To: Design
Subject: kick-off, 13 g sub-micro digital servo

Our customer is a radio-control brand that sells online to people who fly small electric aircraft. They need a position servo for ailerons, elevators and flaps. We plan 100,000 a year. It should retail at about 20 dollars, which leaves us about 7 dollars to build, test and bag it.

Most returns in this class come from stripped gears and sloppy centring. The rest is shipping damage, because each servo travels alone in a thin bag.

What it must do, at 6 V:
- Stall torque 0.29 N m. It must take a jammed control surface without losing teeth.
- Hold 0.08 N m for as long as a long turn lasts.
- Turn 60 degrees in 0.13 s or less, unloaded.
- Swing at least 50 degrees each way from centre for pulses of 1,000 to 2,000 microseconds, in the reverse sense to the usual servo, for mirrored linkages.
- Free play at the output: 2 degrees at most.
- Mass 13 g, not counting the lead's wires.
- Survive a 1 m drop in its bag.

What it must fit:
- An airframe opening of 24 by 12 mm, with a notch at one end for the lead.
- Two 2 mm screws, 28.5 mm apart.
- At most 18.5 mm below the mounting face, and 16.5 mm above it with the arm screwed on.
- Arms that owners already have: 40-tooth spline, 4.8 mm across, with an M2 screw.
- A receiver supplying 4.8 to 6 V, through the common three-way socket at 2.54 mm pitch for 0.64 mm pins.

These aircraft fly in dry weather, so we don't ask for sealing. Supply one arm and the screws. Processes and suppliers are open.

The designer's answer:

**What the opening leaves for a motor**

The 12 mm opening sets the whole servo. A case 11.5 mm wide passes it with 0.25 mm a side. A round motor of 10 mm needs a room of 10.3 mm, which leaves walls of 0.6 mm beside it. A thicker motor would thin them further, so I take a brushed flat-sided can of 10 x 8 x 12 mm. It gives 1.9 mN m stalled and 22,000 rpm free at 6 V. A brushless motor would last longer, but its drive doesn't suit a 7 dollar servo.

The speed target allows a reduction of up to about 286:1 (22,000 rpm x 6 x 0.13 s / 60). The torque target needs 0.29 / (0.0019 x 0.65) = 235:1 if the gears pass 65 percent. I settle on 240:1.

**Upright motor, four stages on two axes**

The motor could lie along the case and drive a worm. Even at 286:1, about 35 percent efficiency gives only 1.9 x 286 x 0.35 = 190 mN m, two thirds of the target. Spur gears and an upright motor it is.

Three spur stages would save a gear. But a wheel that fits this width has 32 teeth at module 0.3, and against a 7-tooth pinion that is 4.57:1. Three such stages stop at 95:1. Four give 32/7 x 32/8 x 32/8 x 23/7 = 240:1.

The last three stages share one centre distance of 6.0 mm, so the train folds back and forth between the output's axis and one fixed pin. The second gear turns freely on the output's own lower shaft.

Each pinion is shifted outward and its wheel inward by the same amount. Unshifted, the 32-tooth wheels would be 10.2 mm across and touch the chamber's wall. Shifted, they are 9.9 mm or less.

**Teeth that survive a jam**

At stall the last mesh carries 0.29 N m / 4.6 mm = 63 N. On a 2.8 mm face at module 0.4 the root stress is 63 / (2.8 x 0.4 x 0.35) = 160 MPa. Unfilled nylon yields at about 70 MPa, so moulded gears would strip, which is the return we must avoid. Free-cutting brass C360 yields at about 310 MPa. The last stage has a pressure angle of 25 degrees for broad roots.

The wheels and the output gear are brass, turned and hobbed. The three compound pinions are 16MnCr5, hobbed and case-hardened, because their teeth work three to four times as often as the wheels they drive. A wheel and pinion in one piece would leave the hob no run-out, so each wheel is pressed on the turned-down end of its pinion's teeth.

**Carrying the output**

The output gear's 4.98 mm journal runs in a bronze bush in the case's tower. A hardened 1.33 mm shaft, pressed into the gear from below, runs in a second bush in the deck, 8.8 mm lower. With 20 N on the arm's outer hole (0.29 N m / 14.4 mm) and 70 N of tooth force, the upper bush sees up to 20 x 13.2/8.8 + 70 x 5.3/8.8 = 72 N. Stalled against the end stop described next, it sees more: √((75 x 7.3 + 29 x 5.3)² + (63 x 5.3)²) / 8.8 = 88 N. That is 88 / (5 x 1.35) = 13 MPa, which bronze takes at this slow swing. A ball bearing would run with less play, but the price aim rules it out.

A hardened 1 mm peg through the gear's shoulder meets two lugs in the tower at 92 degrees each way, well outside the 60 degrees that a pulse commands. At stall it presses with about 0.29 N m / 3.9 mm = 75 N. The same peg lies on a flat of the lower shaft and keys it.

**Reading the angle without slop**

The lower shaft also turns a hollow-rotor potentiometer under the deck. Its D-shaped hole is 0.03 mm tight, so the wiper follows the arm directly and gear play stays out of the reading. A magnetic sensor would not wear, but the potentiometer serves the price.

**Three mouldings around a deck**

The motor and potentiometer go in from below and the gears from above, so the case has a middle tier with a deck, a top case and a bottom cover. All three are moulded in PA6-GF30 with 0.6 degrees of draft, as 100,000 a year easily pays for moulds. A milled aluminium middle would hold the gear centres closer, but it costs machine time on every servo.

Moulding asks for care with the shaft seats, whose axes I can hold only within a 0.1 mm zone. One half of the mould forms all three seats in the deck, so they don't shift against each other at the parting.

Four 1.2 x 19 mm screws from below clamp the tiers. The seams have no gasket, since no sealing is asked. The tabs are 32 mm long overall and 1.4 mm thick.

**Board and lead**

The 12 x 9.4 mm board lies beside the motor and under the potentiometer, held between ledges in the cover and ribs of the middle case. It times the pulse, reads the wiper and drives the motor through a bridge. The reverse sense is set in firmware, so the wiring stays the same.

Two wires go to the motor. Three go to the potentiometer, with a fold so that the board can be lifted out. The lead leaves through a slot in the cover's end wall, where a tongue squeezes its 1.0 mm cores to 0.8 mm and keeps pulls off the solder.

The motor, potentiometer, pin, peg, screws, plug housing and contacts are bought.

**Building and opening it**

1. Press the deck bush into the middle case. Fit the potentiometer with its shaft, then the motor with its pinion, from below.
2. Press in the pin and drop on the first, second and third gears.
3. Press the output gear onto the shaft, with an anvil under the shaft's lower end.
4. Grease the train and lower the top case, with its bush, over it.
5. Solder the wires, lay in the board, close the cover and drive the screws.
6. Test centre, travel and current on every servo, then fit the label and arm and bag the loose screws.

The four screws give access to the board. A gear change is harder: the pressed output gear overlaps the others and must be pulled off first.

**Check against the brief**

- Stall torque: to be tested. 1.9 x 240 x 0.65 = 296 mN m leaves almost nothing in hand, and the 65 percent is an estimate.
- Jam without lost teeth: 160 MPa at the brass roots, perhaps 235 with the notch, against 310. To be tested, together with the wheels' press fits. The brass flanks will bed in and wear, which an endurance run must measure, and there is no clutch against a hard knock, whose tooth load must be worked out before release.
- Holding 0.08 N m: I expect 0.1, a third of stall. Motor heating is to be tested.
- Speed: 0.11 s for 60 degrees at the motor's free speed. Gear drag and the time to start and stop are to be tested.
- Travel and reverse sense: the stops leave 92 degrees each way and the pulse commands 60. To be tested with the firmware.
- Free play: missed at the loose end of the moulding limits. I estimate 1.4 degrees as drawn, 1.8 mid-limits and 2.7 at worst. Closing the centres is no free cure: thinned teeth give only 0.03 / (2 tan 20°) = 0.04 mm before a fine mesh binds, apart from journal play. The mould's core pins must be tuned on the first parts, and the seats' limits narrowed until the worst case is within 2 degrees.
- Mass: about 13 g by adding up the parts, without the lead's wires and the loose screws. To be weighed, as nothing is in hand.
- Drop: to be tested. The motor is glued, and a rib 0.2 mm under it catches it if the glue lets go.
- Opening and screws: met, a 23.6 x 11.5 mm body for 24 x 12 mm, the lead leaving at one end for the notch, and 2.2 mm holes for 2 mm screws at 28.5 mm.
- Heights: met, 16.4 mm below the mounting face (18.5 allowed) and 14.7 mm above it (16.5 allowed), over the arm's screw head.
- Spline, arm screw and plug: met as specified, 40 teeth across 4.8 mm, M2, and 2.54 mm pitch for 0.64 mm pins, with one arm and three loose screws supplied.
- Supply: the board is designed for 4.8 to 6 V. To be tested at both ends.
- Cost: not costed. Parts, assembly, test and bag have yet to be priced against the 7 dollars. The brushed motor, potentiometer, plain bushes and moulded case serve it.

design.py (build123d, millimetres) builds the pieces and their assembly, and ends with product, the parts list, where each made piece names the folder of its shop programs. Its other words: bodies: what moves as one, the first standing still; joins: how the copies of a body hold; joints: a tree, each at 0 in the pose drawn; stops: copies that meet at the end of a range; couples: gears, screws, belts and cables; cables: drawn only; order: each copy with the way it comes from, and how far; show: about six seconds of the product at work; beside: lies by the product; yearly: how many are made in a year; spec: the ratings, loads, sizes and flows of such a product; drives: what moves each axis; tools: tool points with their payload; tolerances: datums, sizes and fits that matter, by piece. Part 1 of 2:

FILE: design.py
"""Sub-micro digital servo, 13 g: a brushed motor, four metal spur stages and a potentiometer in a three-tier case."""

from collections import namedtuple
from math import acos, atan2, cos, degrees, hypot, pi, radians, sin, tan

from build123d import *


# Case
CASE_L, CASE_W, CORNER = 23.6, 11.5, 0.5
WALL, ROOM_R = 0.8, 0.4
DRAFT, EDGE_R, ROOT_R, LEAD_IN = 0.6, 0.3, 0.25, 0.3
FOOT, COVER_H, MIDDLE_H, TOP_H = 0.5, 7.7, 8.2, 5.2  # the case stands on its screw heads
SEAM_Z = FOOT + COVER_H
DECK_Z = SEAM_Z + MIDDLE_H
ROOM_L, ROOM_W = CASE_L - 2 * WALL, CASE_W - 2 * WALL
FIT, END_PLAY, LOOSE = 0.05, 0.05, 0.2  # play of lips and between gears, at each end of a gear stack, and of what the cover traps

# Axes
OUTPUT_X = CASE_L / 2 - CASE_W / 2
Stage = namedtuple("Stage", "module angle shift pinion wheel pinion_d wheel_z face")
# Module, pressure angle, shift (pinion +, wheel -), teeth, the pinion's tip diameter, the wheel's height above the deck and its face width
# Neighbouring wheels stand 0.35 or 0.4 apart, and end play takes up half of that at most
FIRST = Stage(0.3, 20, 0.5, 7, 32, 2.9, 0.2, 0.6)
SECOND = Stage(0.3, 20, 0.5, 8, 32, 3.22, 1.15, 0.7)
THIRD = Stage(0.3, 20, 0.55, 8, 32, 3.24, 2.25, 1.35)
LAST = Stage(0.4, 25, 0.4, 7, 23, 3.79, 3.95, 2.8)  # 25 degrees gives the brass teeth broad roots
BACKLASH, DEDENDUM, HOB_TIP_R = 0.05, 1.25, 0.3  # in modules; the backlash comes off each gear
PIN_X = OUTPUT_X - LAST.module * (LAST.pinion + LAST.wheel) / 2
MOTOR_X = PIN_X - FIRST.module * (FIRST.pinion + FIRST.wheel) / 2
TRAVEL, THROW = 92, 60  # to each side of neutral: to the stops, and as far as the pulse commands

# Top case, heights above the deck
TAB_L, TAB_T, TAB_CORNER = 32.0, 1.4, 1.0
MOUNT_PITCH, MOUNT_D, MOUNT_SLOT = 28.5, 2.2, 1.2  # micro servo bay: two 2 mm screws, 28.5 mm apart
TOWER_D, HUMP_D, TOWER_H = 11.3, 6.2, 8.8
PIN_BOSS_D, COLLAR_H = 3.0, 9.6
COLLAR_D = 7.6
GEAR_ROOM_D, TOWER_ROOM_D = 10.2, 9.9
LABEL_L, LABEL_W, LABEL_T, LABEL_X = 7.6, 10.2, 0.1, -7.4

# Case screws, headed to length
SCREW_D, SCREW_L, SCREW_HEAD_D, SCREW_HEAD_H, SCREW_PITCH = 1.2, 19.0, 2.2, 0.8, 0.4
SCREW_DX, SCREW_DY = 21.0, 8.8
SCREW_HOLE, COLUMN_D = 1.4, 2.8
PILOT_D, PILOT_DEPTH, PILOT_BOSS_D = 1.0, 4.3, 2.4
HEAD_NOTCH = 2.5

# Middle case and bottom cover
DECK_T, FLOOR_T = 0.9, 0.9
LIP_L, LIP_H, LIP_X, LIP_TAPER = 4.0, 0.7, 6.5, 10
RIB_T, RIB_ROOT = 1.1, WALL / 2  # each rib runs this far into its wall
MOTOR_RIB_Y, MOTOR_RIB_DROP, MOTOR_PLAY = 1.2, 1.0, 0.1
MOTOR_ROOM_D, CAP_ROOM_D = 10.3, 10.2  # at the seam, in the middle case and in the cover; the draft leaves the motor clear all round
BOARD_RIBS, BOARD_RIB_Y = ((1.6, RIB_T), (8.75, 1.5)), 3.9  # place and width; the second pair also runs into the screw columns
LEAD_D, LEAD_SLOT, LEAD_PINCH = 1.0, 3.8, 0.8
SLOT_LEAN = 3  # the slot narrows from the seam to the lead, as the halves of the cover's mould shut on each other there

# Shafts and bearings
PIN_D, PIN_L, PIN_DEPTH = 1.2, 10.0, 1.5
RUN, SLIP = 0.02, 0.03  # play of journals, and of pilots
PIN_PRESS, PRESS = 0.015, 0.03  # interference of pins in brass, and of wheels and the potentiometer's rotor on their seats
NYLON_STRAIN = 0.01  # of the seats in nylon; what sits in them is also trapped at both ends
CENTRE_ZONE = 0.1  # the axis of each moulded shaft seat lies within this diameter
# Limits of the moulded shaft seats, under and over their sizes
PIN_FOOT_BAND, PIN_HEAD_BAND, DECK_BUSH_BAND, BUSH_BAND, MOTOR_BAND = (-0.01, 0.055), (-0.04, 0.035), (-0.015, 0.06), (-0.02, 0.06), (-0.02, 0.055)
PIN_BORE, SENSOR_BORE = PIN_D + RUN, 1.35  # of what runs on the bought pin, and on the sensor shaft
SENSOR_D, SENSOR_DEPTH = SENSOR_BORE - RUN, 3.75
SENSOR_FLAT, ROTOR_FLAT_L, KEY_FLAT_L = 0.5, 2.5, 1.2  # from the axis; one flat turns the potentiometer, the peg keys the other
BUSH_D, BUSH_BORE, BUSH_L, BUSH_Z = 5.8, 5.0, 1.35, 8.15
BUSH_FLANGE_D, BUSH_FLANGE_T = 6.3, 0.3
DECK_BUSH_D, DECK_COLLAR_D, DECK_COLLAR_T = 1.96, 3.8, 0.2
DECK_BUSH_L = DECK_T + SECOND.wheel_z - LOOSE
SADDLE_D, SADDLE_FLAT = 3.8, 0.4
PEG_D, PEG_L = 1.0, 4.0
PEG_Z = LAST.wheel_z + LAST.face + FIT + PEG_D / 2
STOP_T, STOP_R = 1.8, 3.25
BREAK = 0.1  # chamfer on turned edges

# Compound gears: each wheel sits on the turned-down teeth of the next pinion
FIRST_SEAT, SECOND_SEAT, THIRD_SEAT = 2.6, 2.6, 3.0
MOTOR_PINION_L = 1.6
FIRST_PINION_L = THIRD.wheel_z - FIRST.wheel_z - FIT
SECOND_PINION_L = LAST.wheel_z - SECOND.wheel_z - FIT
THIRD_PINION_L = 4.65

# Output gear, heights above its underside
SPLINE_D, SPLINE_TEETH, SPLINE_L = 4.8, 40, 3.0  # 40-tooth micro servo spline
SPLINE_ROOT_D, SPLINE_LAND = 4.4, 0.2  # each land, as a part of the pitch
SPLINE_BLANK_D = (SPLINE_D + SPLINE_ROOT_D) / 2  # rolling raises the crests by what it sinks the roots
OUTPUT_L, SHOULDER_D = 8.55, 6.0
JOURNAL_D, JOURNAL_LEAD = BUSH_BORE - RUN, 0.2
SHOULDER_H = BUSH_Z - END_PLAY - LAST.wheel_z
HORN_THREAD, HORN_PITCH, TAP_DEPTH, TAP_DRILL_DEPTH = 2.0, 0.4, 3.0, 3.8  # M2 for the horn screw

# Horn
HORN_ANGLE = -139
HUB_D, HUB_H, SOCKET_DEPTH, HORN_PRESS = 7.0, 4.2, 2.6, 0.06
ARM_L, ARM_T, ARM_TIP_D = 14.5, 1.8, 4.2
HORN_RECESS_D, HORN_RECESS_H, HORN_HOLE = 4.8, 1.0, 2.3
LINK_D, LINK_FIRST, LINK_PITCH, LINK_COUNT = 1.0, 4.4, 2.0, 6
LINK_RADII = [LINK_FIRST + k * LINK_PITCH for k in range(LINK_COUNT)]
HORN_Z = DECK_Z + LAST.wheel_z + OUTPUT_L - SOCKET_DEPTH

# Motor, a 10 x 8 x 12 flat can
MOTOR_D, MOTOR_FLAT, MOTOR_L, CAP_L = 10.0, 8.0, 12.0, 1.5
MOTOR_BOSS_D, MOTOR_BOSS_H, MOTOR_SHAFT_D = 4.0, 0.7, 1.0
ARMATURE_D, ARMATURE_L, AIR_GAP = 6.0, 7.0, 0.2
TAG_Y, TAG_L, TAG_W, TAG_T, TAG_EYE = 3.2, 1.5, 1.0, 0.2, 0.5
MOTOR_Z = DECK_Z - DECK_T

# Potentiometer
POT_D, POT_H, POT_HUB_D, POT_ROTOR_D = 8.5, 3.2, 3.0, 6.4
POT_PEG_D, POT_PEG_Y = 1.2, 3.2
POT_PLAY, POT_FLOAT = 0.1, 0.15  # round the rotor's hub, and each way along it: the rotor rides on the shaft and the wiper's spring follows
SENSOR_L = POT_H + DECK_T + LAST.wheel_z + SENSOR_DEPTH
LEG_X, PAD_PITCH = OUTPUT_X - 3.5, TAG_Y / 2

# Board
BOARD_X0, BOARD_X1, BOARD_W, BOARD_T, BOARD_Z = -1.2, 10.8, 9.4, 0.8, 4.2
BOARD_NOTCH_X, BOARD_NOTCH_Y, BOARD_R = 8.9, 2.8, 0.5
WIRE_PAD_X, LEAD_PAD_X, LEAD_PAD_PITCH, WIRE_HOLE = -0.1, 9.7, 1.4, 0.6
WIRE_D, WIRE_BEND = 0.6, 2.0
LEAD_Z = BOARD_Z - LEAD_D / 2

# Plug: three-way JR servo socket for 0.64 mm square pins
PLUG_PITCH, PLUG_PIN = 2.54, 0.64
PLUG_L, PLUG_W, PLUG_T, PLUG_KEY = 14.0, 7.6, 2.6, 0.5
GRIP_L, GRIP_W, GRIP_T = 5.0, 7.9, 3.0
CAVITY, PLUG_FRONT, MOUTH = 1.8, 1.0, 1.5
DIMPLE_AT, DIMPLE_L, DIMPLE_W, DIMPLE_DEPTH = (1.9, 1.2), 2.4, 1.0, 0.2
LATCH_X, LATCH_L, LATCH_W, WINDOW_L = 6.0, 3.0, 1.2, 4.8
CONTACT_L, SOCKET_L, CONTACT_W, CONTACT_T = 11.5, 4.0, 1.6, 0.2
PLUG_AT, PLUG_HEADING, PLUG_ROLL = (-24.2, -40.8), -106.5, 49

# Screws supplied loose
MOUNT_SCREW_D, MOUNT_SCREW_L, MOUNT_SCREW_CORE, MOUNT_SCREW_PITCH = 2.0, 6.5, 1.45, 0.8
MOUNT_POINT_D, MOUNT_POINT_L = 1.0, 1.2
FLANGE_D, FLANGE_T, MOUNT_HEAD_D, MOUNT_HEAD_H = 4.5, 0.4, 3.4, 1.7
HORN_SCREW_L, HORN_HEAD_D, HORN_HEAD_H = 3.0, 4.0, 1.6
MOUNT_SCREWS_AT, HORN_SCREW_AT, SCREWS_HEADING = [(3.7, -18.0), (4.2, -25.9)], (6.7, -33.7), 2

ABOVE, BELOW = (0, 0, 1), (0, 0, -1)
UP = (Align.CENTER, Align.CENTER, Align.MIN)
DOWN = (Align.CENTER, Align.CENTER, Align.MAX)


def level(z):
    return Plane.XY.offset(z)


def under(z):
    """The plane at z, facing down."""
    return Plane((0, 0, z), x_dir=(1, 0, 0), z_dir=(0, 0, -1))


def polar(r, angle):
    return r * cos(angle), r * sin(angle)


def wheel_d(stage):
    return stage.module * (stage.wheel + 2 - 2 * stage.shift)


def toothed(stage, teeth, shift, tip_d):
    """The outline of a hobbed involute gear, with a tooth on +X."""
    module, alpha, pitch = stage.module, radians(stage.angle), 2 * pi / teeth
    radius, corner = module * teeth / 2, module * HOB_TIP_R
    base = radius * cos(alpha)
    # The centre of the hob's corner: under the pitch circle, and beside the middle of the gap
    depth = module * (DEDENDUM - shift) - corner
    aside = module * (pi / 4 + BACKLASH / 2 - DEDENDUM * tan(alpha)) - corner * (1 - sin(alpha)) / cos(alpha)
    root, flank, parts = [], [], (0, 0.25, 0.5, 0.75, 1)
    for part in parts:
        slope = part * (pi / 2 - alpha)
        x, y = depth * tan(slope) + corner * sin(slope), radius - depth - corner * cos(slope)
        root.append((hypot(x, y), pitch / 2 - atan2(x, y) + (depth * tan(slope) - aside) / radius))
    at_base = (pi / 2 + 2 * shift * tan(alpha) - BACKLASH) / teeth + tan(alpha) - alpha
    first, last = (tan(acos(base / r)) for r in (root[-1][0], tip_d / 2))
    for part in parts[1:]:
        roll = first + part * (last - first)
        flank.append((base * hypot(1, roll), at_base - roll + atan2(roll, 1)))
    profile, (root_r, foot), (tip_r, land) = root + flank, root[0], flank[-1]
    with BuildLine(mode=Mode.PRIVATE) as tooth:
        for side in (-1, 1):
            for k in range(0, len(profile) - 1, 2):
                ThreePointArc(*[polar(r, side * half) for r, half in profile[k:k + 3]])
        CenterArc((0, 0), tip_r, -degrees(land), degrees(2 * land))
        CenterArc((0, 0), root_r, degrees(foot), degrees(pitch - 2 * foot))
    return Face(Wire([edge.rotate(Axis.Z, 360 * k / teeth) for k in range(teeth) for edge in tooth.edges()]))


def spline_points(under_size=0.0, turn=0.0):
    tooth = ((SPLINE_D, -SPLINE_LAND / 2), (SPLINE_D, SPLINE_LAND / 2), (SPLINE_ROOT_D, 0.5 - SPLINE_LAND / 2), (SPLINE_ROOT_D, 0.5 + SPLINE_LAND / 2))
    return [polar((d - under_size) / 2, 2 * pi * (k + part) / SPLINE_TEETH - radians(turn)) for k in range(SPLINE_TEETH) for d, part in tooth]


def case_outline(length=CASE_L, corner=CORNER):
    with BuildSketch(mode=Mode.PRIVATE) as outline:
        Rectangle(length, CASE_W)
        chamfer(outline.vertices(), corner)
    return outline.sketch


def room(depth, column_d, rounds, edge_r=0, play=0):
    """The inside of a case tier: screw columns in the corners, and walls and columns eased for what is round."""
    with BuildPart(mode=Mode.PRIVATE) as inside:
        with BuildSketch() as plan:
            Rectangle(ROOM_L - 2 * play, ROOM_W - 2 * play)
            with GridLocations(SCREW_DX, SCREW_DY, 2, 2):
                Circle(column_d / 2 + play, mode=Mode.SUBTRACT)
            for x, d in rounds:
                with Locations((x, 0)):
                    Circle(d / 2)
            if edge_r:
                fillet(plan.vertices(), ROOM_R)
        extrude(amount=depth)
        draft(inside.faces().filter_by(Axis.Z, reverse=True), Plane.XY, DRAFT)
        if edge_r:
            fillet(top_edges(inside), edge_r)
    return inside.part


def board_ribs():
    with BuildSketch(mode=Mode.PRIVATE) as ribs:
        length = ROOM_W / 2 + RIB_ROOT - BOARD_RIB_Y
        for x, width in BOARD_RIBS:
            with Locations((x, 0)), GridLocations(0, 2 * BOARD_RIB_Y + length, 1, 2):
                Rectangle(width, length)
    return ribs.sketch


def lead_slot(play=0.0):
    """The way for the lead through the cover's end wall, standing on the seam."""
    with BuildPart(mode=Mode.PRIVATE) as slot:
        with BuildSketch():
            with Locations((CASE_L / 2 - WALL / 2, 0)):
                Rectangle(3 * WALL, LEAD_SLOT - 2 * play)
        extrude(amount=SEAM_Z - LEAD_Z + LEAD_PINCH / 2, taper=SLOT_LEAN)
    return slot.part


def motor_outline(play=0.0):
    with BuildSketch(mode=Mode.PRIVATE) as outline:
        Circle(MOTOR_D / 2 + play)
        Rectangle(MOTOR_FLAT + 2 * play, 2 * MOTOR_D, mode=Mode.INTERSECT)
    return outline.sketch


def top_edges(part):
    return part.faces().sort_by(Axis.Z)[-1].outer_wire().edges()


def post(d, height, edge_r=0):
    """A round boss with draft, standing on z = 0."""
    with BuildPart(mode=Mode.PRIVATE) as boss:
        Cone(d / 2, d / 2 - height * tan(radians(DRAFT)), height, align=UP)
        if edge_r:
            fillet(top_edges(boss), edge_r)
    return boss.part


def blend(d, r):
    """The fillet round the foot of a boss that stands on z = 0."""
    with BuildPart(mode=Mode.PRIVATE) as foot:
        Cylinder(d / 2 + r, r, align=UP)
        with Locations(level(r)):
            Torus(d / 2 + r, r, mode=Mode.SUBTRACT)
    return foot.part


def bore(d, depth, lead_in=LEAD_IN):
    """A flat-bottomed hole from z = 0 down, with a lead-in."""
    with BuildPart(mode=Mode.PRIVATE) as hole:
        Cylinder(d / 2, depth, align=DOWN)
        Cone(d / 2, (d + lead_in) / 2, lead_in, align=DOWN)
    return hole.part


def make_top_case():
    ceiling, tower_ceiling = TOP_H - WALL, TOWER_H - WALL
    pinion_top, flange_top = THIRD.wheel_z + THIRD_PINION_L + END_PLAY, BUSH_Z + BUSH_FLANGE_T
    with BuildPart() as case:
        extrude(case_outline(), TOP_H, taper=DRAFT)
        fillet(top_edges(case), EDGE_R)
        extrude(case_outline(TAB_L, TAB_CORNER), TAB_T, taper=DRAFT)
        roots = case.edges().filter_by(Axis.Y).filter_by_position(Axis.Z, TAB_T - FIT, TAB_T + FIT)
        fillet(roots.filter_by_position(Axis.X, -CASE_L / 2, CASE_L / 2), ROOT_R)
        # Tower over the output gear and hump over the third pinion, with the collar and the pin's boss on them
        for x, d, height in ((OUTPUT_X, TOWER_D, TOWER_H), (PIN_X, HUMP_D, TOWER_H), (OUTPUT_X, COLLAR_D, COLLAR_H), (PIN_X, PIN_BOSS_D, COLLAR_H)):
            add(Pos(x, 0, ceiling) * post(d, height - ceiling, EDGE_R))
        for d, z in ((HUMP_D, TOP_H), (PIN_BOSS_D, TOWER_H)):
            add(Pos(PIN_X, 0, z) * blend(d - 2 * (z - ceiling) * tan(radians(DRAFT)), ROOT_R))
        # Gear chamber
        add(room(ceiling, PILOT_BOSS_D, [(OUTPUT_X, GEAR_ROOM_D), (PIN_X, GEAR_ROOM_D)]), mode=Mode.SUBTRACT)
        for x, d in ((OUTPUT_X, TOWER_ROOM_D), (PIN_X, HUMP_D - 2 * WALL)):
            add(Pos(x, 0, ceiling) * post(d, tower_ceiling - ceiling, ROOT_R), mode=Mode.SUBTRACT)
        # Boss for the pin
        add(under(tower_ceiling) * Pos(PIN_X, 0) * post(PIN_BOSS_D, tower_ceiling - pinion_top))
        # Two lugs stop the peg
        with BuildSketch(under(tower_ceiling)):
            for side in (-1, 1):
                with Locations(Location((OUTPUT_X, 0), side * TRAVEL) * Pos(0, side * (PEG_D + STOP_T) / 2)):
                    Rectangle(TOWER_D / 2, STOP_T, align=(Align.MIN, Align.CENTER))
            with Locations((OUTPUT_X, 0)):
                Circle(TOWER_ROOM_D / 2 + EDGE_R, mode=Mode.INTERSECT)
                Circle(STOP_R, mode=Mode.SUBTRACT)
        extrude(amount=tower_ceiling - LAST.wheel_z - LAST.face - LOOSE, taper=DRAFT)
        # Seats of the bush and the pin, and pilots of the case screws
        with Locations((OUTPUT_X, 0, flange_top)):
            Cylinder((BUSH_FLANGE_D + LOOSE) / 2, flange_top - tower_ceiling, align=DOWN, mode=Mode.SUBTRACT)
        add(under(flange_top) * Pos(OUTPUT_X, 0) * bore(BUSH_D, COLLAR_H - flange_top, LEAD_IN / 2), mode=Mode.SUBTRACT)
        with Locations(under(pinion_top)):
            with Locations((PIN_X, 0)):
                add(bore(PIN_BORE, PIN_L - PIN_DEPTH + LOOSE - pinion_top), mode=Mode.SUBTRACT)
        with Locations(under(0)):
            with GridLocations(SCREW_DX, SCREW_DY, 2, 2):
                add(bore(PILOT_D, PILOT_DEPTH), mode=Mode.SUBTRACT)
        # Keyhole slots of the mounting tabs
        with BuildSketch(under(TAB_T)):
            with GridLocations(MOUNT_PITCH, 0, 2, 1):
                Circle(MOUNT_D / 2)
            with GridLocations(TAB_L, 0, 2, 1):
                Rectangle(TAB_L - MOUNT_PITCH, MOUNT_SLOT)
        extrude(amount=TAB_T + FIT, taper=DRAFT, mode=Mode.SUBTRACT)
    return case.part


def make_middle_case():
    ceiling = MIDDLE_H - DECK_T
    board_top = BOARD_Z + BOARD_T + LOOSE - SEAM_Z
    rest, pocket = FIRST.wheel_z - END_PLAY, MOTOR_FLAT / 2 + MOTOR_PLAY
    with BuildPart() as case:
        extrude(case_outline(), MIDDLE_H, taper=DRAFT)
        add(room(ceiling, COLUMN_D, [(MOTOR_X, MOTOR_ROOM_D)], ROOT_R), mode=Mode.SUBTRACT)
        # Motor pocket: a cross wall, and two ribs that also locate the bottom cover
        with BuildSketch(under(ceiling)):
            with Locations((MOTOR_X + pocket, 0)):
                Rectangle(RIB_T, ROOM_W + 2 * RIB_ROOT, align=(Align.MIN, Align.CENTER))
        extrude(amount=ceiling / 2, taper=DRAFT)
        with BuildSketch(under(ceiling)):
            with Locations(*[(MOTOR_X - pocket, side * MOTOR_RIB_Y) for side in (-1, 1)]):
                Rectangle(ROOM_L / 2 + RIB_ROOT + MOTOR_X - pocket, RIB_T, align=(Align.MAX, Align.CENTER))
        extrude(amount=ceiling + MOTOR_RIB_DROP, taper=DRAFT)
        # Four ribs reach down into the cover and trap the board
        extrude(under(ceiling) * board_ribs(), ceiling - board_top, taper=DRAFT)
        # Under the seam the ribs step back from the cover's walls and columns
        with BuildPart(mode=Mode.PRIVATE) as cover_wall:
            Box(CASE_L, CASE_W, COVER_H, align=DOWN)
            add(under(0) * room(COVER_H, COLUMN_D, [], ROOT_R, FIT), mode=Mode.SUBTRACT)
        add(cover_wall.part, mode=Mode.SUBTRACT)
        # The tongue pinches the lead in the cover's slot
        with BuildPart():
            with BuildSketch(under(0)):
                with Locations((CASE_L / 2 - WALL / 2, 0)):
                    Rectangle(WALL, LEAD_SLOT)
            extrude(amount=SEAM_Z - LEAD_Z - LEAD_PINCH / 2, taper=DRAFT)
            add(under(0) * lead_slot(FIT), mode=Mode.INTERSECT)
        # Lips locate the top case
        with BuildSketch(level(MIDDLE_H)):
            with GridLocations(2 * LIP_X, ROOM_W - FIT - RIB_T, 2, 2):
                Rectangle(LIP_L, RIB_T)
            with GridLocations(ROOM_L - FIT - RIB_T, 0, 2, 1):
                Rectangle(RIB_T, LIP_L)
        extrude(amount=LIP_H, taper=LIP_TAPER)
        # Seat of the gear pin
        add(under(ceiling) * Pos(PIN_X, 0) * post(COLUMN_D, PIN_DEPTH + WALL - DECK_T))
        add(Pos(PIN_X, 0, MIDDLE_H) * post(COLUMN_D, rest))
        add(Pos(PIN_X, 0, MIDDLE_H + rest) * bore(PIN_D * (1 - NYLON_STRAIN), PIN_DEPTH + rest), mode=Mode.SUBTRACT)
        # A saddle, open toward the first wheel, backs the deck bush and takes the output's thrust
        with BuildSketch(level(MIDDLE_H)):
            with Locations((OUTPUT_X, 0)):
                Circle(SADDLE_D / 2)
            with Locations((OUTPUT_X - SADDLE_FLAT, 0)):
                Rectangle(SADDLE_D, 2 * SADDLE_D, align=(Align.MAX, Align.CENTER), mode=Mode.SUBTRACT)
        extrude(amount=SECOND.wheel_z - END_PLAY, taper=DRAFT)
        # Seat of the deck bush, whose collar the potentiometer traps
        with Locations(under(ceiling) * Pos(OUTPUT_X, 0)):
            CounterBoreHole(DECK_BUSH_D * (1 - NYLON_STRAIN) / 2, DECK_COLLAR_D / 2 + LOOSE / 2, DECK_COLLAR_T + FIT, DECK_T + SECOND.wheel_z)
        # Pilots of the motor and the potentiometer
        for x, y, d in ((MOTOR_X, 0, MOTOR_BOSS_D), (OUTPUT_X, POT_PEG_Y, POT_PEG_D), (OUTPUT_X, -POT_PEG_Y, POT_PEG_D)):
            add(under(ceiling) * Pos(x, y) * bore(d + SLIP, DECK_T), mode=Mode.SUBTRACT)
        with Locations(under(0)):
            with GridLocations(SCREW_DX, SCREW_DY, 2, 2):
                add(bore(SCREW_HOLE, MIDDLE_H), mode=Mode.SUBTRACT)
    return case.part


def make_bottom_cover():
    """Lies rim down: z runs from the seam to the underside."""
    floor = COVER_H - FLOOR_T
    with BuildPart() as cover:
        extrude(case_outline(), COVER_H, taper=DRAFT)
        fillet(top_edges(cover), EDGE_R)
        add(room(floor, COLUMN_D, [(MOTOR_X, CAP_ROOM_D)], ROOT_R), mode=Mode.SUBTRACT)
        # Ledges under the board, and a rib under the motor
        extrude(under(floor) * board_ribs(), BOARD_Z - FOOT - FLOOR_T, taper=DRAFT)
        with BuildSketch(under(floor)):
            with Locations((MOTOR_X, 0)):
                Rectangle(MOTOR_BOSS_D, RIB_T)
        extrude(amount=MOTOR_Z - MOTOR_L - MOTOR_BOSS_H - LOOSE - FOOT - FLOOR_T, taper=DRAFT)
        # Slot for the lead
        add(lead_slot(), mode=Mode.SUBTRACT)
        # Corner notches take the screw heads
        with BuildSketch(level(COVER_H)):
            with GridLocations(SCREW_DX + HEAD_NOTCH, SCREW_DY + HEAD_NOTCH, 2, 2):
                RectangleRounded(2 * HEAD_NOTCH, 2 * HEAD_NOTCH, HEAD_NOTCH / 2)
        extrude(amount=FOOT - SCREW_HEAD_H, mode=Mode.SUBTRACT)
        with GridLocations(SCREW_DX, SCREW_DY, 2, 2):
            Cylinder(SCREW_HOLE / 2, COVER_H, align=UP, mode=Mode.SUBTRACT)
    return cover.part


def make_label():
    with BuildPart() as label:
        with BuildSketch():
            RectangleRounded(LABEL_L, LABEL_W, CORNER)
        extrude(amount=LABEL_T)
    return label.part


def make_horn():
    splay = acos((HUB_D - ARM_TIP_D) / 2 / ARM_L)
    (root_x, root_y), (tip_x, tip_y) = polar(HUB_D / 2, splay), polar(ARM_TIP_D / 2, splay)
    with BuildPart() as horn:
        with BuildSketch(level(HUB_H - ARM_T)):
            with BuildLine():
                ThreePointArc((root_x, root_y), (-HUB_D / 2, 0), (root_x, -root_y))
                Line((root_x, -root_y), (ARM_L + tip_x, -tip_y))
                ThreePointArc((ARM_L + tip_x, -tip_y), (ARM_L + ARM_TIP_D / 2, 0), (ARM_L + tip_x, tip_y))
                Line((ARM_L + tip_x, tip_y), (root_x, root_y))
            make_face()
        extrude(amount=ARM_T, taper=DRAFT)
        fillet(top_edges(horn), EDGE_R)
        add(under(HUB_H - ARM_T) * post(HUB_D, HUB_H - ARM_T))
        # Spline socket, a push fit
        with BuildSketch():
            Polygon(*spline_points(HORN_PRESS, HORN_ANGLE), align=None)
        extrude(amount=SOCKET_DEPTH, mode=Mode.SUBTRACT)
        Cone(SPLINE_D / 2 + BREAK, SPLINE_D / 2 - LEAD_IN, LEAD_IN + BREAK, align=UP, mode=Mode.SUBTRACT)
        add(under(HUB_H) * post(HORN_RECESS_D, HORN_RECESS_H, ROOT_R), mode=Mode.SUBTRACT)
        with Locations(level(HUB_H)):
            Hole(HORN_HOLE / 2)
            with Locations(*[(r, 0) for r in LINK_RADII]):
                Hole(LINK_D / 2)
    return horn.part


def wheel(stage, seat_d):
    with BuildPart() as gear:
        extrude(toothed(stage, stage.wheel, -stage.shift, wheel_d(stage)), stage.face, ABOVE)
        with Locations(level(stage.face)):
            CounterSinkHole(seat_d / 2, seat_d / 2 + BREAK, counter_sink_angle=90)
    return gear.part


def pinion(stage, length, seat_d, seat_l, bore_d):
    with BuildPart() as gear:
        with BuildSketch(Plane.XZ):
            seat_r, tip_r = (seat_d + PRESS) / 2, stage.pinion_d / 2
            Polygon((bore_d / 2, BREAK), (bore_d / 2 + BREAK, 0), (seat_r - BREAK, 0), (seat_r, BREAK), (seat_r, seat_l), (tip_r, seat_l), (tip_r, length), (bore_d / 2, length), align=None)
        revolve()
        extrude(toothed(stage, stage.pinion, stage.shift, stage.pinion_d + BREAK / 5), length, ABOVE, mode=Mode.INTERSECT)
    return gear.part


def make_first_wheel():
    return wheel(FIRST, FIRST_SEAT)


def make_second_wheel():
    return wheel(SECOND, SECOND_SEAT)


def make_third_wheel():
    return wheel(THIRD, THIRD_SEAT)


def make_first_pinion():
    return pinion(SECOND, FIRST_PINION_L, FIRST_SEAT, FIRST.face, PIN_BORE)


def make_second_pinion():
    return pinion(THIRD, SECOND_PINION_L, SECOND_SEAT, SECOND.face, SENSOR_BORE)


def make_third_pinion():
    return pinion(LAST, THIRD_PINION_L, THIRD_SEAT, THIRD.face, PIN_BORE)


def make_motor_pinion():
    with BuildPart() as gear:
        extrude(toothed(FIRST, FIRST.pinion, FIRST.shift, FIRST.pinion_d), MOTOR_PINION_L, ABOVE)
        with Locations(under(0)):
            CounterSinkHole((MOTOR_SHAFT_D - PIN_PRESS) / 2, MOTOR_SHAFT_D / 2 + BREAK, counter_sink_angle=90)
    return gear.part


PEG_PLACE = Location((SENSOR_FLAT, 0, PEG_Z - LAST.wheel_z), (0, 90, 0))  # on the output gear; its inner end lies on the shaft's flat


def make_output_gear():
    journal_top = OUTPUT_L - SPLINE_L
    with BuildPart() as gear:
        extrude(toothed(LAST, LAST.wheel, -LAST.shift, wheel_d(LAST)), LAST.face, ABOVE)
        Cylinder(SHOULDER_D / 2, SHOULDER_H, align=UP)
        Cylinder(JOURNAL_D / 2, journal_top, align=UP)
        with Locations(level(journal_top)):
            Cone(JOURNAL_D / 2, SPLINE_BLANK_D / 2, JOURNAL_LEAD, align=UP)
        with BuildSketch(level(journal_top)):
            Polygon(*spline_points(), align=None)
        extrude(amount=SPLINE_L)
        with BuildSketch(Plane.XZ):
            Polygon((SPLINE_D / 2 - LEAD_IN, OUTPUT_L), (SPLINE_D / 2 + LEAD_IN, OUTPUT_L - 2 * LEAD_IN), (SPLINE_D / 2 + LEAD_IN, OUTPUT_L), align=None)
        revolve(mode=Mode.SUBTRACT)
        with Locations(level(OUTPUT_L)):
            CounterSinkHole(HORN_THREAD / 2, HORN_THREAD / 2 + BREAK, TAP_DEPTH, 90)
            Hole((HORN_THREAD - HORN_PITCH) / 2, TAP_DRILL_DEPTH)
        # Seats of the sensor shaft and the stop peg
        with Locations(under(0)):
            CounterSinkHole((SENSOR_D - PIN_PRESS) / 2, SENSOR_D / 2 + BREAK, SENSOR_DEPTH, 90)
        with Locations(Pos(-SENSOR_FLAT, 0) * PEG_PLACE):
            Cylinder((PEG_D - PIN_PRESS) / 2, PEG_L, align=UP, mode=Mode.SUBTRACT)
    return gear.part


def make_sensor_shaft():
    with BuildPart() as shaft:
        Cylinder(SENSOR_D / 2, SENSOR_L, align=UP)
        chamfer(shaft.edges().filter_by(GeomType.CIRCLE), LEAD_IN)
        for z, length in ((0, ROTOR_FLAT_L), (SENSOR_L - KEY_FLAT_L, KEY_FLAT_L)):
            with Locations((SENSOR_FLAT + SENSOR_D / 2, 0, z)):
                Box(SENSOR_D, SENSOR_D, length, align=UP, mode=Mode.SUBTRACT)
    return shaft.part


def make_output_bush():
    with BuildPart() as bush:
        Cylinder(BUSH_D * (1 + NYLON_STRAIN) / 2, BUSH_L, align=UP)
        chamfer(top_edges(bush), 2 * BREAK)
        Cylinder(BUSH_FLANGE_D / 2, BUSH_FLANGE_T, align=UP)
        Hole(BUSH_BORE / 2)
    return bush.part


def make_deck_bush():
    with BuildPart() as bush:
        Cylinder(DECK_BUSH_D / 2, DECK_BUSH_L, align=UP)
        chamfer(top_edges(bush), BREAK)
        Cylinder(DECK_COLLAR_D / 2, DECK_COLLAR_T, align=UP)
        with Locations(under(0)):
            CounterSinkHole(SENSOR_BORE / 2, SENSOR_BORE / 2 + BREAK, counter_sink_angle=90)
    return bush.part


def dowel(d, length):
    with BuildPart() as pin:
        Cylinder(d / 2, length, align=UP)
        chamfer(pin.edges().filter_by(GeomType.CIRCLE), d / 10)
    return pin.part


def make_gear_pin():
    return dowel(PIN_D, PIN_L)


def make_stop_peg():
    return dowel(PEG_D, PEG_L)


def make_motor_can():
    with BuildPart() as can:
        extrude(motor_outline(), CAP_L - MOTOR_L)
        fillet(top_edges(can), EDGE_R)
        Cylinder(MOTOR_BOSS_D / 2, MOTOR_BOSS_H, align=UP)
        with Locations(level(-WALL)):
            Cylinder(ARMATURE_D / 2 + AIR_GAP, MOTOR_L, align=DOWN, mode=Mode.SUBTRACT)
        Hole((MOTOR_SHAFT_D + SLIP) / 2)
    return can.part


def make_motor_cap():
    with BuildPart() as cap:
        extrude(level(CAP_L - MOTOR_L) * motor_outline(), -CAP_L)
        with Locations(level(-MOTOR_L)):
            Cylinder(MOTOR_BOSS_D / 2, MOTOR_BOSS_H, align=DOWN)
            Cylinder((MOTOR_SHAFT_D + SLIP) / 2, CAP_L, align=UP, mode=Mode.SUBTRACT)
    return cap.part


def make_motor_rotor():
    with BuildPart() as rotor:
        with Locations(level(FIT - MOTOR_L)):
            Cylinder(MOTOR_SHAFT_D / 2, MOTOR_L + DECK_T + MOTOR_PINION_L, align=UP)
        chamfer(top_edges(rotor), BREAK)
        with Locations(level(-WALL - FIT)):
            Cylinder(ARMATURE_D / 2, ARMATURE_L, align=DOWN)
            Cylinder(MOTOR_SHAFT_D, MOTOR_L - CAP_L - WALL - 2 * FIT, align=DOWN)  # commutator
    return rotor.part


def make_solder_tag():
    with BuildPart() as tag:
        with BuildSketch(Plane.YZ) as blade:
            Rectangle(TAG_W, TAG_L, align=(Align.CENTER, Align.MAX))
            fillet(blade.vertices().group_by(Axis.Y)[0], EDGE_R)
            with Locations((0, TAG_W / 2 - TAG_L)):
                Circle(TAG_EYE / 2, mode=Mode.SUBTRACT)
        extrude(amount=TAG_T / 2, both=True)
    return tag.part


def make_potentiometer():
    with BuildPart() as pot:
        Cylinder(POT_D / 2, POT_H, align=DOWN)
        chamfer(pot.edges().filter_by(GeomType.CIRCLE), LEAD_IN)
        with GridLocations(0, 2 * POT_PEG_Y, 1, 2):
            Cylinder(POT_PEG_D / 2, DECK_T, align=UP)
        with Locations(level(-WALL)):
            Cylinder(POT_ROTOR_D / 2 + BREAK, POT_H - 2 * WALL, align=DOWN, mode=Mode.SUBTRACT)
        Hole((POT_HUB_D + POT_PLAY) / 2)
    return pot.part


def make_potentiometer_rotor():
    with BuildPart() as rotor:
        with Locations(level(-WALL - POT_FLOAT)):
            Cylinder(POT_ROTOR_D / 2, POT_H - 2 * WALL - 2 * POT_FLOAT, align=DOWN)
            Cylinder(POT_HUB_D / 2, POT_H - WALL - POT_FLOAT, align=DOWN)
            Cone(SENSOR_D / 2 - LEAD_IN, SENSOR_D / 2 + LEAD_IN, 2 * LEAD_IN, align=DOWN, mode=Mode.SUBTRACT)
        # The D-hole grips the sensor shaft all round and on its flat
        with BuildSketch():
            Circle((SENSOR_D - PRESS) / 2)
            with Locations((SENSOR_FLAT - PRESS / 2, 0)):
                Rectangle(SENSOR_D, SENSOR_D, align=(Align.MIN, Align.CENTER), mode=Mode.SUBTRACT)
        extrude(amount=-POT_H, mode=Mode.SUBTRACT)
    return rotor.part


WIRE_PADS = [(WIRE_PAD_X, k * PAD_PITCH) for k in range(-2, 3)]  # motor, three of the potentiometer, motor
LEAD_PADS = [(LEAD_PAD_X, k * LEAD_PAD_PITCH) for k in (-1, 0, 1)]  # ground, supply, signal


def board_outline():
    half = [(BOARD_X0, BOARD_W / 2), (BOARD_NOTCH_X, BOARD_W / 2), (BOARD_NOTCH_X, BOARD_NOTCH_Y), (BOARD_X1, BOARD_NOTCH_Y)]
    with BuildSketch(mode=Mode.PRIVATE) as outline:
        Polygon(*[(x, -y) for x, y in half], *half[::-1], align=None)
        fillet(outline.vertices(), BOARD_R)
    return outline.sketch


def make_board():
    with BuildPart() as board:
        extrude(board_outline(), BOARD_T)
        with Locations(*WIRE_PADS, *LEAD_PADS):
            Hole(WIRE_HOLE / 2)
    return board.part


def make_plug():
    ways = [(k * PLUG_PITCH, PLUG_T / 2) for k in (-1, 0, 1)]
    with BuildPart() as plug:
        with BuildSketch(Plane.YZ) as nose:
            Rectangle(PLUG_W, PLUG_T, align=(Align.CENTER, Align.MIN))
            chamfer(nose.vertices().group_by(Axis.Y)[-1], PLUG_KEY)
        extrude(amount=PLUG_L)
        chamfer(plug.faces().sort_by(Axis.X)[-1].edges(), 1.5 * BREAK)
        with BuildSketch(Plane.YZ) as grip:
            Rectangle(GRIP_W, GRIP_T, align=(Align.CENTER, Align.MIN))
            chamfer(grip.vertices().group_by(Axis.Y)[-1], 2 * BREAK)
        extrude(amount=GRIP_L)
        # The gate's dimple in the grip
        with BuildSketch(level(GRIP_T)):
            with Locations(DIMPLE_AT):
                SlotOverall(DIMPLE_L, DIMPLE_W)
        extrude(amount=-DIMPLE_DEPTH, mode=Mode.SUBTRACT)
        with BuildSketch(Plane.YZ):
            with Locations(*ways):
                Rectangle(CAVITY, CAVITY)
        extrude(amount=PLUG_L - PLUG_FRONT, mode=Mode.SUBTRACT)
        with BuildSketch(Plane.YZ.offset(PLUG_L)):
            with Locations(*ways):
                Rectangle(MOUTH, MOUTH)
        extrude(amount=-PLUG_FRONT, taper=17, mode=Mode.SUBTRACT)
        # Windows leave a latch finger behind each socket
        with BuildSketch():
            with Locations(*[(LATCH_X, y) for y, _ in ways]):
                Rectangle(WINDOW_L, CAVITY, align=(Align.MIN, Align.CENTER))
                Rectangle(LATCH_L, LATCH_W, align=(Align.MIN, Align.CENTER), mode=Mode.SUBTRACT)
        extrude(amount=(PLUG_T - CAVITY) / 2, mode=Mode.SUBTRACT)
        with BuildSketch(Plane.XZ):
            floor = (PLUG_T - CAVITY) / 2
            Polygon((LATCH_X + LATCH_L / 2, floor), (LATCH_X + LATCH_L, floor), (LATCH_X + LATCH_L, floor + 0.4), align=None)
        barb = extrude(amount=LATCH_W / 2, both=True, mode=Mode.PRIVATE)
        with GridLocations(0, PLUG_PITCH, 1, 3):
            add(barb)
    return plug.part


def make_contact():
    with BuildPart() as contact:
        with BuildSketch(Plane.YZ.offset(CONTACT_L)):
            Rectangle(CONTACT_W, CONTACT_W)
            Rectangle(PLUG_PIN, PLUG_PIN, mode=Mode.SUBTRACT)
        extrude(amount=-SOCKET_L)
        with BuildSketch(Plane.YZ):
            with Locations((0, (CONTACT_W - CONTACT_T) / 2)):
                Rectangle(LEAD_D, CONTACT_T)
        extrude(amount=CONTACT_L - SOCKET_L)
        # Crimps on the insulation and on the strands
        for x, bore in ((0, LEAD_D), (SOCKET_L * 0.6, WIRE_HOLE)):
            with BuildSketch(Plane.YZ.offset(x)):
                with Locations((0, (CONTACT_W - bore) / 2 - CONTACT_T)):
                    RectangleRounded(bore + 2 * CONTACT_T, bore + 2 * CONTACT_T, bore / 4)
                    Circle(bore / 2, mode=Mode.SUBTRACT)
            extrude(amount=CONTACT_W)
    return contact.part


def pan_head(d, height):
    """A pan head with a cross recess, standing on z = 0."""
    with BuildPart(mode=Mode.PRIVATE) as head:
        Cylinder(d / 2, height, align=UP)
        fillet(top_edges(head), 0.55 * height)
        with BuildSketch(Plane.XZ):
            Polygon((-0.3 * d, height), (-0.08 * d, 0.3 * height), (0.08 * d, 0.3 * height), (0.3 * d, height), align=None)
        wing = extrude(amount=0.065 * d, both=True, mode=Mode.PRIVATE)
        with PolarLocations(0, 2, 45, 180):
            add(wing, mode=Mode.SUBTRACT)
        with Locations(level(height)):
            Cone(0.04 * d, 0.19 * d, 0.65 * height, align=DOWN, mode=Mode.SUBTRACT)
    return head.part


def make_case_screw():
    with BuildPart() as screw:
        Cylinder(SCREW_D / 2, SCREW_L, align=DOWN)
        chamfer(screw.edges().sort_by(Axis.Z)[0], 2 * BREAK)
        add(pan_head(SCREW_HEAD_D, SCREW_HEAD_H))
    return screw.part


def make_horn_screw():
    with BuildPart() as screw:
        Cylinder(HORN_THREAD / 2, HORN_SCREW_L, align=DOWN)
        chamfer(screw.edges().sort_by(Axis.Z)[0], 0.6 * HORN_PITCH)
        add(pan_head(HORN_HEAD_D, HORN_HEAD_H))
    return screw.part


def make_mounting_screw():
    crest, core, pitch = MOUNT_SCREW_D / 2, MOUNT_SCREW_CORE / 2, MOUNT_SCREW_PITCH
    with BuildPart(mode=Mode.PRIVATE) as groove:
        with BuildSketch(Plane.XZ):
            Polygon((core, -0.15 * pitch), (crest + FIT, -0.47 * pitch), (crest + FIT, 0.47 * pitch), (core, 0.15 * pitch), align=None)
        sweep(path=Edge.make_helix(pitch, pitch, core), is_frenet=True)
    with BuildPart() as screw:
        Cylinder(crest, MOUNT_SCREW_L - MOUNT_POINT_L, align=DOWN)
        with Locations(level(-MOUNT_SCREW_L)):
            Cone(MOUNT_POINT_D / 2, crest, MOUNT_POINT_L, align=UP)
        for k in range(round(MOUNT_SCREW_L / pitch) + 1):
            add(Pos(0, 0, -(k + 1.6) * pitch) * groove.part, mode=Mode.SUBTRACT)
        Cylinder(FLANGE_D / 2, FLANGE_T, align=UP)
        add(pan_head(MOUNT_HEAD_D, MOUNT_HEAD_H))
    return screw.part


def lying(at, head_d, shank_d, length):
    """A screw that rests on the rim of its head and on the end of its shank."""
    tilt = degrees(acos(length / Vector(length, (head_d - shank_d) / 2).length))
    return Location((*at, head_d / 2 * cos(radians(tilt))), (0, 0, SCREWS_HEADING)) * Rot(0, tilt - 90, 0)


def on_deck(x, z, turn=0):
    return Location((x, 0, DECK_Z + z), (0, 0, turn))

HORN_PLACE = Location((OUTPUT_X, 0, HORN_Z), (0, 0, HORN_ANGLE))
PLUG_PLACE = Location((*PLUG_AT, GRIP_W / 2 * sin(radians(PLUG_ROLL))), (0, 0, PLUG_HEADING)) * Rot(PLUG_ROLL, 0, 0)
CONTACT_PLACES = [PLUG_PLACE * Pos(PLUG_L - PLUG_FRONT - CONTACT_L, k * PLUG_PITCH, PLUG_T / 2) for k in (1, 0, -1)]
SCREW_PLACES = [Location((sx * SCREW_DX / 2, sy * SCREW_DY / 2, SCREW_HEAD_H), (180, 0, 0)) for sx in (-1, 1) for sy in (-1, 1)]

if __name__ == "__main__":
    case_screw, mounting_screw, contact = make_case_screw(), make_mounting_screw(), make_contact()
    motor_tag, potentiometer_leg = make_solder_tag(), make_solder_tag()
    assembly = Compound(children=[
        Location((0, 0, SEAM_Z)) * make_middle_case(),  # Middle case-1
        Location((0, 0, SEAM_Z), (180, 0, 0)) * make_bottom_cover(),  # Bottom cover-1
        on_deck(0, 0) * make_top_case(),  # Top case-1
        on_deck(LABEL_X, TOP_H) * make_label(),  # Label-1
        *[place * case_screw for place in SCREW_PLACES],  # Case screw
        on_deck(MOTOR_X, -DECK_T) * make_motor_can(),  # Motor can-1
        on_deck(MOTOR_X, -DECK_T) * make_motor_cap(),  # Motor cap-1
        *[Location((MOTOR_X, y, MOTOR_Z - MOTOR_L)) * motor_tag for _, y in WIRE_PADS[::4]],  # Motor tag
        on_deck(MOTOR_X, -DECK_T) * make_motor_rotor(),  # Motor rotor-1
        on_deck(MOTOR_X, 0) * make_motor_pinion(),  # Motor pinion-1
        on_deck(PIN_X, -PIN_DEPTH) * make_gear_pin(),  # Gear pin-1
        on_deck(PIN_X, FIRST.wheel_z, 180 / FIRST.wheel) * make_first_wheel(),  # First wheel-1
        on_deck(PIN_X, FIRST.wheel_z) * make_first_pinion(),  # First pinion-1
        on_deck(OUTPUT_X, SECOND.wheel_z, 180 / SECOND.wheel) * make_second_wheel(),  # Second wheel-1
        on_deck(OUTPUT_X, SECOND.wheel_z, 180 / THIRD.pinion) * make_second_pinion(),  # Second pinion-1
        on_deck(PIN_X, THIRD.wheel_z) * make_third_wheel(),  # Third wheel-1
        on_deck(PIN_X, THIRD.wheel_z) * make_third_pinion(),  # Third pinion-1
        on_deck(OUTPUT_X, LAST.wheel_z) * make_output_gear(),  # Output gear-1
        on_deck(OUTPUT_X, LAST.wheel_z + SENSOR_DEPTH - SENSOR_L) * make_sensor_shaft(),  # Sensor shaft-1
        on_deck(OUTPUT_X, LAST.wheel_z) * PEG_PLACE * make_stop_peg(),  # Stop peg-1
        on_deck(OUTPUT_X, BUSH_Z) * make_output_bush(),  # Output bush-1
        on_deck(OUTPUT_X, -DECK_T) * make_deck_bush(),  # Deck bush-1
        HORN_PLACE * make_horn(),  # Horn-1
        on_deck(OUTPUT_X, -DECK_T) * make_potentiometer(),  # Potentiometer-1
        on_deck(OUTPUT_X, -DECK_T) * make_potentiometer_rotor(),  # Potentiometer rotor-1
        *[Location((LEG_X, y, MOTOR_Z - POT_H)) * potentiometer_leg for _, y in WIRE_PADS[1:4]],  # Potentiometer leg
        Location((0, 0, BOARD_Z)) * make_board(),  # Board-1
        PLUG_PLACE * make_plug(),  # Plug-1
        *[place * contact for place in CONTACT_PLACES],  # Contact
        *[lying(at, FLANGE_D, MOUNT_SCREW_D, MOUNT_SCREW_L - MOUNT_POINT_L) * mounting_screw for at in MOUNT_SCREWS_AT],  # Mounting screw
        lying(HORN_SCREW_AT, HORN_HEAD_D, HORN_THREAD, HORN_SCREW_L - 0.6 * HORN_PITCH) * make_horn_screw(),  # Horn screw-1
    ])

# The ribbon's middle core from the case to where the cores part: its place, and the way across to the orange core
UPRIGHT, LEANING = (0, 0, 1), (-0.5, -0.55, 0.67)
RIBBON = [
    ((CASE_L / 2 - WALL, 0, LEAD_Z), (0, 1, 0)), ((CASE_L / 2 + 0.6, 0, LEAD_Z), (0, 1, 0)), ((17, 4.6, 3.4), (-0.7, 0, 0.7)), ((13.5, 9.6, 3), UPRIGHT),
    ((4, 14, 2.6), UPRIGHT), ((-7, 20.3, 2.3), UPRIGHT), ((-13, 22.6, 2.2), UPRIGHT), ((-17.8, 23.2, 2.2), UPRIGHT), ((-22.5, 19.4, 2.4), UPRIGHT),
    ((-27, 14.2, 2.7), UPRIGHT), ((-28.5, 8.8, 3.4), UPRIGHT), ((-25, -2.3, 5.2), UPRIGHT), ((-21.3, -11.2, 6.6), UPRIGHT), ((-18.4, -17.9, 7.6), (-0.1, -0.1, 1)),
    ((-15.3, -26.5, 7.9), LEANING), ((-16.6, -32.3, 5.3), LEANING), ((-20.5, -34.7, 2.5), LEANING), ((-25.4, -33.7, 1.2), LEANING), ((-29.3, -29.7, 1.3), LEANING),
    ((-33.1, -23, 2.1), LEANING), ((-38.5, -13.4, 4.7), LEANING), ((-36.7, -7.5, 7.5), LEANING), ((-32.3, -4.4, 9.5), LEANING), ((-25.6, -6.2, 9.8), LEANING),
    ((-17.7, -11.5, 6.5), LEANING),
]
LOOSE_CORES = [
    [(-13.2, -21.8, 4.2), (-15.2, -26.5, 4.6), (-19.6, -32.1, 5.6), (-22.7, -36.6, 5.8)],
    [(-14, -21.6, 4.7), (-16.5, -27.2, 4.8), (-20.8, -32.6, 5), (-23.7, -36.4, 4.5)],
    [(-14.9, -21.4, 5), (-17.2, -26.2, 4.6), (-21.5, -31.3, 4.4), (-24.5, -35.7, 3.6)],
]


def wire(d, colour, points, first, last):
    """A wire through points on the case, from the heading first to the heading last."""
    points = [Vector(p) for p in points]
    between = [(b - a).normalized() * (c - b).length + (c - b).normalized() * (b - a).length for a, b, c in zip(points, points[1:], points[2:])]
    headings = [Vector(first), *between, Vector(last)]
    return {"d": d, "finish": colour + " plastic", "through": [["case", list(p), list(way.normalized())] for p, way in zip(points, headings)]}


def lead_core(k, colour):
    ribbon = [Vector(at) + Vector(across).normalized() * (k - 1) * LEAD_D for at, across in RIBBON]
    crimp = (CONTACT_PLACES[k] * Pos(CONTACT_W, 0, 0)).position
    mouth = (CONTACT_PLACES[k] * Pos(-2 * PLUG_FRONT, 0, 0)).position
    return wire(LEAD_D, colour, [(*LEAD_PADS[k], LEAD_Z), *ribbon[1:], *LOOSE_CORES[k], mouth, crimp], (1, 0, 0), crimp - mouth)


def motor_wire(pad, colour):
    tag = (MOTOR_X + TAG_T / 2, pad[1], MOTOR_Z - MOTOR_L - TAG_L + TAG_W / 2)
    return wire(WIRE_D, colour, [tag, (*pad, BOARD_Z)], (1, 0, 0), (0, 0, 1))


def sensor_wire(pad, colour):
    """Folded under the potentiometer, so that the board lifts out on it."""
    y, top = pad[1], MOTOR_Z - POT_H - TAG_L + TAG_W / 2
    low = top - 2 * WIRE_BEND
    fold = [(OUTPUT_X, y, top), (OUTPUT_X + WIRE_BEND, y, top - WIRE_BEND), (OUTPUT_X, y, low), (pad[0] + WIRE_BEND, y, low)]
    return wire(WIRE_D, colour, [(LEG_X + TAG_T / 2, y, top), *fold, (*pad, BOARD_Z + BOARD_T)], (1, 0, 0), (0, 0, -1))


def hinge(name, x, z):
    return {"name": name, "type": "hinge", "on": "case", "moves": name, "at": [x, 0, DECK_Z + z], "axis": [0, 0, 1]}


def mesh(follows, drive, stage, pinion_copy, wheel_copy):
    return {"follows": follows, "drive": drive, "ratio": -stage.wheel / stage.pinion, "between": [pinion_copy, wheel_copy]}


def made(folder, material, finish):
    return {"folder": folder, "material": material, "finish": finish}


def seat(at, band):
    return {"at": at, "size": list(band), "position": CENTRE_ZONE}


def put(*copies, way, travel=15):
    return {"put": list(copies), "from": list(way), "travel": travel}


NYLON, BRASS, GEAR_STEEL, PIN_STEEL = "PA6-GF30", "brass C360", "case-hardening steel 16MnCr5", "bearing steel 100Cr6"
STALL = 0.29  # N m
MOTOR = "brushed DC motor 10 x 8 x 12, 6 V 0.8 A stalled, 22000 rpm, 1.9 mN m"
POTENTIOMETER = "servo potentiometer 8.5 mm, 5k linear, hollow rotor"
CASE_SCREWS = [f"Case screw-{k}" for k in (1, 2, 3, 4)]
CONTACTS = [f"Contact-{k}" for k in (1, 2, 3)]
OUTER_HOLE = list((HORN_PLACE * Pos(LINK_RADII[-1], 0, HUB_H - ARM_T / 2)).position)
MOTOR_SEAT, PIN_FOOT_SEAT, DECK_BUSH_SEAT = ([x, 0, MIDDLE_H - LEAD_IN] for x in (MOTOR_X, PIN_X, OUTPUT_X))  # in the middle case
PIN_HEAD_SEAT, BUSH_SEAT = [PIN_X, 0, BUSH_Z], [OUTPUT_X, 0, TOWER_H]  # in the top case
INTO_PLUG = CONTACT_PLACES[1].position - (CONTACT_PLACES[1] * Pos(1, 0, 0)).position

product = {
    "name": "Sub-micro digital metal-gear servo, 13 g",
    "yearly": 100000,
    "pieces": {
        "Top case": made("top_case", NYLON, "black plastic"),
        "Middle case": made("middle_case", NYLON, "black plastic"),
        "Bottom cover": made("bottom_cover", NYLON, "black plastic"),
        "Label": made("label", "PET", "black plastic"),
        "Horn": made("horn", "PA6", "white plastic"),
        "Motor pinion": made("motor_pinion", BRASS, "brass"),
        "First wheel": made("first_wheel", BRASS, "brass"),
        "Second wheel": made("second_wheel", BRASS, "brass"),
        "Third wheel": made("third_wheel", BRASS, "brass"),
        "First pinion": made("first_pinion", GEAR_STEEL, "steel"),
        "Second pinion": made("second_pinion", GEAR_STEEL, "steel"),
        "Third pinion": made("third_pinion", GEAR_STEEL, "steel"),
        "Output gear": made("output_gear", BRASS, "brass"),
        "Sensor shaft": made("sensor_shaft", PIN_STEEL, "steel"),
        "Output bush": made("output_bush", "phosphor bronze", "bronze"),
        "Deck bush": made("deck_bush", "phosphor bronze", "bronze"),
        "Board": made("board", "FR4", "green plastic"),
        "Gear pin": {"bought": "hardened dowel pin 1.2 x 10, ground", "material": PIN_STEEL, "finish": "steel"},
        "Stop peg": {"bought": "hardened dowel pin 1 x 4, ground", "material": PIN_STEEL, "finish": "steel"},
        "Motor can": {"bought": MOTOR, "material": "steel", "finish": "zinc steel", "grams": 2.2},
        "Motor cap": {"bought": MOTOR, "material": "PA6", "finish": "#d8d878 plastic", "grams": 0.2},
        "Motor tag": {"bought": MOTOR, "material": "brass C260", "finish": "tin"},
        "Motor rotor": {"bought": MOTOR, "material": "steel", "finish": "copper", "grams": 1.2},
        "Potentiometer": {"bought": POTENTIOMETER, "material": "PBT-GF30", "finish": "#2e8b57 plastic", "grams": 0.45},
        "Potentiometer rotor": {"bought": POTENTIOMETER, "material": "acetal (POM)", "finish": "white plastic", "grams": 0.1},
        "Potentiometer leg": {"bought": POTENTIOMETER, "material": "brass C260", "finish": "tin"},
        "Case screw": {"bought": "thread-forming pan head screw 1.2 x 19, cross recess", "material": "steel", "finish": "blackened steel",
                       "threads": [{"male": True, "d": SCREW_D, "pitch": -SCREW_PITCH, "from": [0, 0, 0], "to": [0, 0, -SCREW_L]}]},
        "Plug": {"bought": "JR servo plug housing, 3 ways at 2.54", "material": "PA6", "finish": "#3a3a3a plastic", "grams": 0.2},
        "Contact": {"bought": "crimp socket contact for 0.64 pins, 3 A", "material": "phosphor bronze", "finish": "gold", "grams": 0.06},
        "Mounting screw": {"bought": "flanged self-tapping screw 2 x 6.5, cross recess", "material": "steel", "finish": "nickel"},
        "Horn screw": {"bought": "ISO7045 M2x3", "finish": "nickel"},
    },
    # The shaft seats set the gears' centres; each case is measured from the upper seam and the output's axis
    "tolerances": {
        "Middle case": {"datums": [[MOTOR_X, CASE_W / 4, MIDDLE_H], DECK_BUSH_SEAT, MOTOR_SEAT],
                        "features": [seat(DECK_BUSH_SEAT, DECK_BUSH_BAND), seat(PIN_FOOT_SEAT, PIN_FOOT_BAND), seat(MOTOR_SEAT, MOTOR_BAND)]},
        "Top case": {"datums": [[CASE_L / 2, 0, 0], BUSH_SEAT, PIN_HEAD_SEAT], "features": [seat(BUSH_SEAT, BUSH_BAND), seat(PIN_HEAD_SEAT, PIN_HEAD_BAND)]},
    },
    "bodies": {
        "case": ["Middle case-1"],
        "output": ["Output gear-1", "Sensor shaft-1", "Stop peg-1", "Horn-1", "Potentiometer rotor-1"],
        "third gear": ["Third wheel-1", "Third pinion-1"],
        "second gear": ["Second wheel-1", "Second pinion-1"],
        "first gear": ["First wheel-1", "First pinion-1"],
        "rotor": ["Motor rotor-1", "Motor pinion-1"],
    },
    "joins": [
        ["Motor pinion-1", "Motor rotor-1", "press"],
        ["First wheel-1", "First pinion-1", "press"],
        ["Second wheel-1", "Second pinion-1", "press"],
        ["Third wheel-1", "Third pinion-1", "press"],
        ["Sensor shaft-1", "Output gear-1", "press"],
        ["Sensor shaft-1", "Potentiometer rotor-1", "press"],
        ["Stop peg-1", "Output gear-1", "press"],
        ["Horn-1", "Output gear-1", "press"],  # pushed on the spline as sold; in use the horn screw holds it
        # The next three run from snug to tight with the moulding, and shoulders hold them in
        ["Gear pin-1", "Middle case-1", "press"],
        ["Deck bush-1", "Middle case-1", "press"],
        ["Output bush-1", "Top case-1", "press"],
        ["Motor can-1", "Middle case-1", "glue"],
        ["Potentiometer-1", "Middle case-1", "glue"],
        ["Label-1", "Top case-1", "glue"],
        *[[copy, "Plug-1", "snap"] for copy in CONTACTS],
    ],
    "joints": [
        {**hinge("output", OUTPUT_X, BUSH_Z), "range": [-TRAVEL, TRAVEL]},
        hinge("third gear", PIN_X, THIRD.wheel_z),
        hinge("second gear", OUTPUT_X, SECOND.wheel_z),  # it runs on the sensor shaft, not on the case itself
        hinge("first gear", PIN_X, FIRST.wheel_z),
        hinge("rotor", MOTOR_X, 0),
    ],
    "stops": [{"joint": "output", "at": end, "between": ["Stop peg-1", "Top case-1"]} for end in (-TRAVEL, TRAVEL)],
    "couples": [
        mesh("third gear", "output", LAST, "Third pinion-1", "Output gear-1"),
        mesh("second gear", "third gear", THIRD, "Second pinion-1", "Third wheel-1"),
        mesh("first gear", "second gear", SECOND, "First pinion-1", "Second wheel-1"),
        mesh("rotor", "first gear", FIRST, "Motor pinion-1", "First wheel-1"),
    ],
    # 1.9 mN m x 240 x 65% gives 0.29 N m stalled, a third of it for good; 22000 rpm / 240 gives 0.11 s for 60 degrees
    "drives": [{"joint": "output", "by": ["Motor can-1", "Motor rotor-1"], "rated": 0.1, "peak": STALL, "speed": 545, "brake": False}],
    "tools": [{"on": "Horn-1", "at": OUTER_HOLE, "payload_kg": 0.7}],
    # Rail V+, 4.8 to 6 V (7.5 V from a fresh pack), 1.5 A peak: from the receiver by the red core, back by the brown; feeds the bridge Q1 to Q4 (30 V, 3 A) and the regulator U2 (24 V).
    # Rail VCC, 3.3 V, 10 mA: from U2; feeds the controller U1 and the potentiometer's track.
    # Command pulse, 1 to 2 ms at 3.3 to 6 V: orange core to J1, through R1 to U1's timer.
    # Motor, 0.8 A stalled: from the bridge by J2 and the red and black wires.
    # Potentiometer RV1: three wires; the white one takes the wiper to U1's converter. There is no brake or stop button.
    "cables": [
        *[lead_core(k, colour) for k, colour in enumerate(("#5a302a", "#e42a20", "#fb9a28"))],
        *[motor_wire(pad, colour) for pad, colour in zip(WIRE_PADS[::4], ("black", "red"))],
        *[sensor_wire(pad, colour) for pad, colour in zip(WIRE_PADS[1:4], ("red", "white", "black"))],
    ],
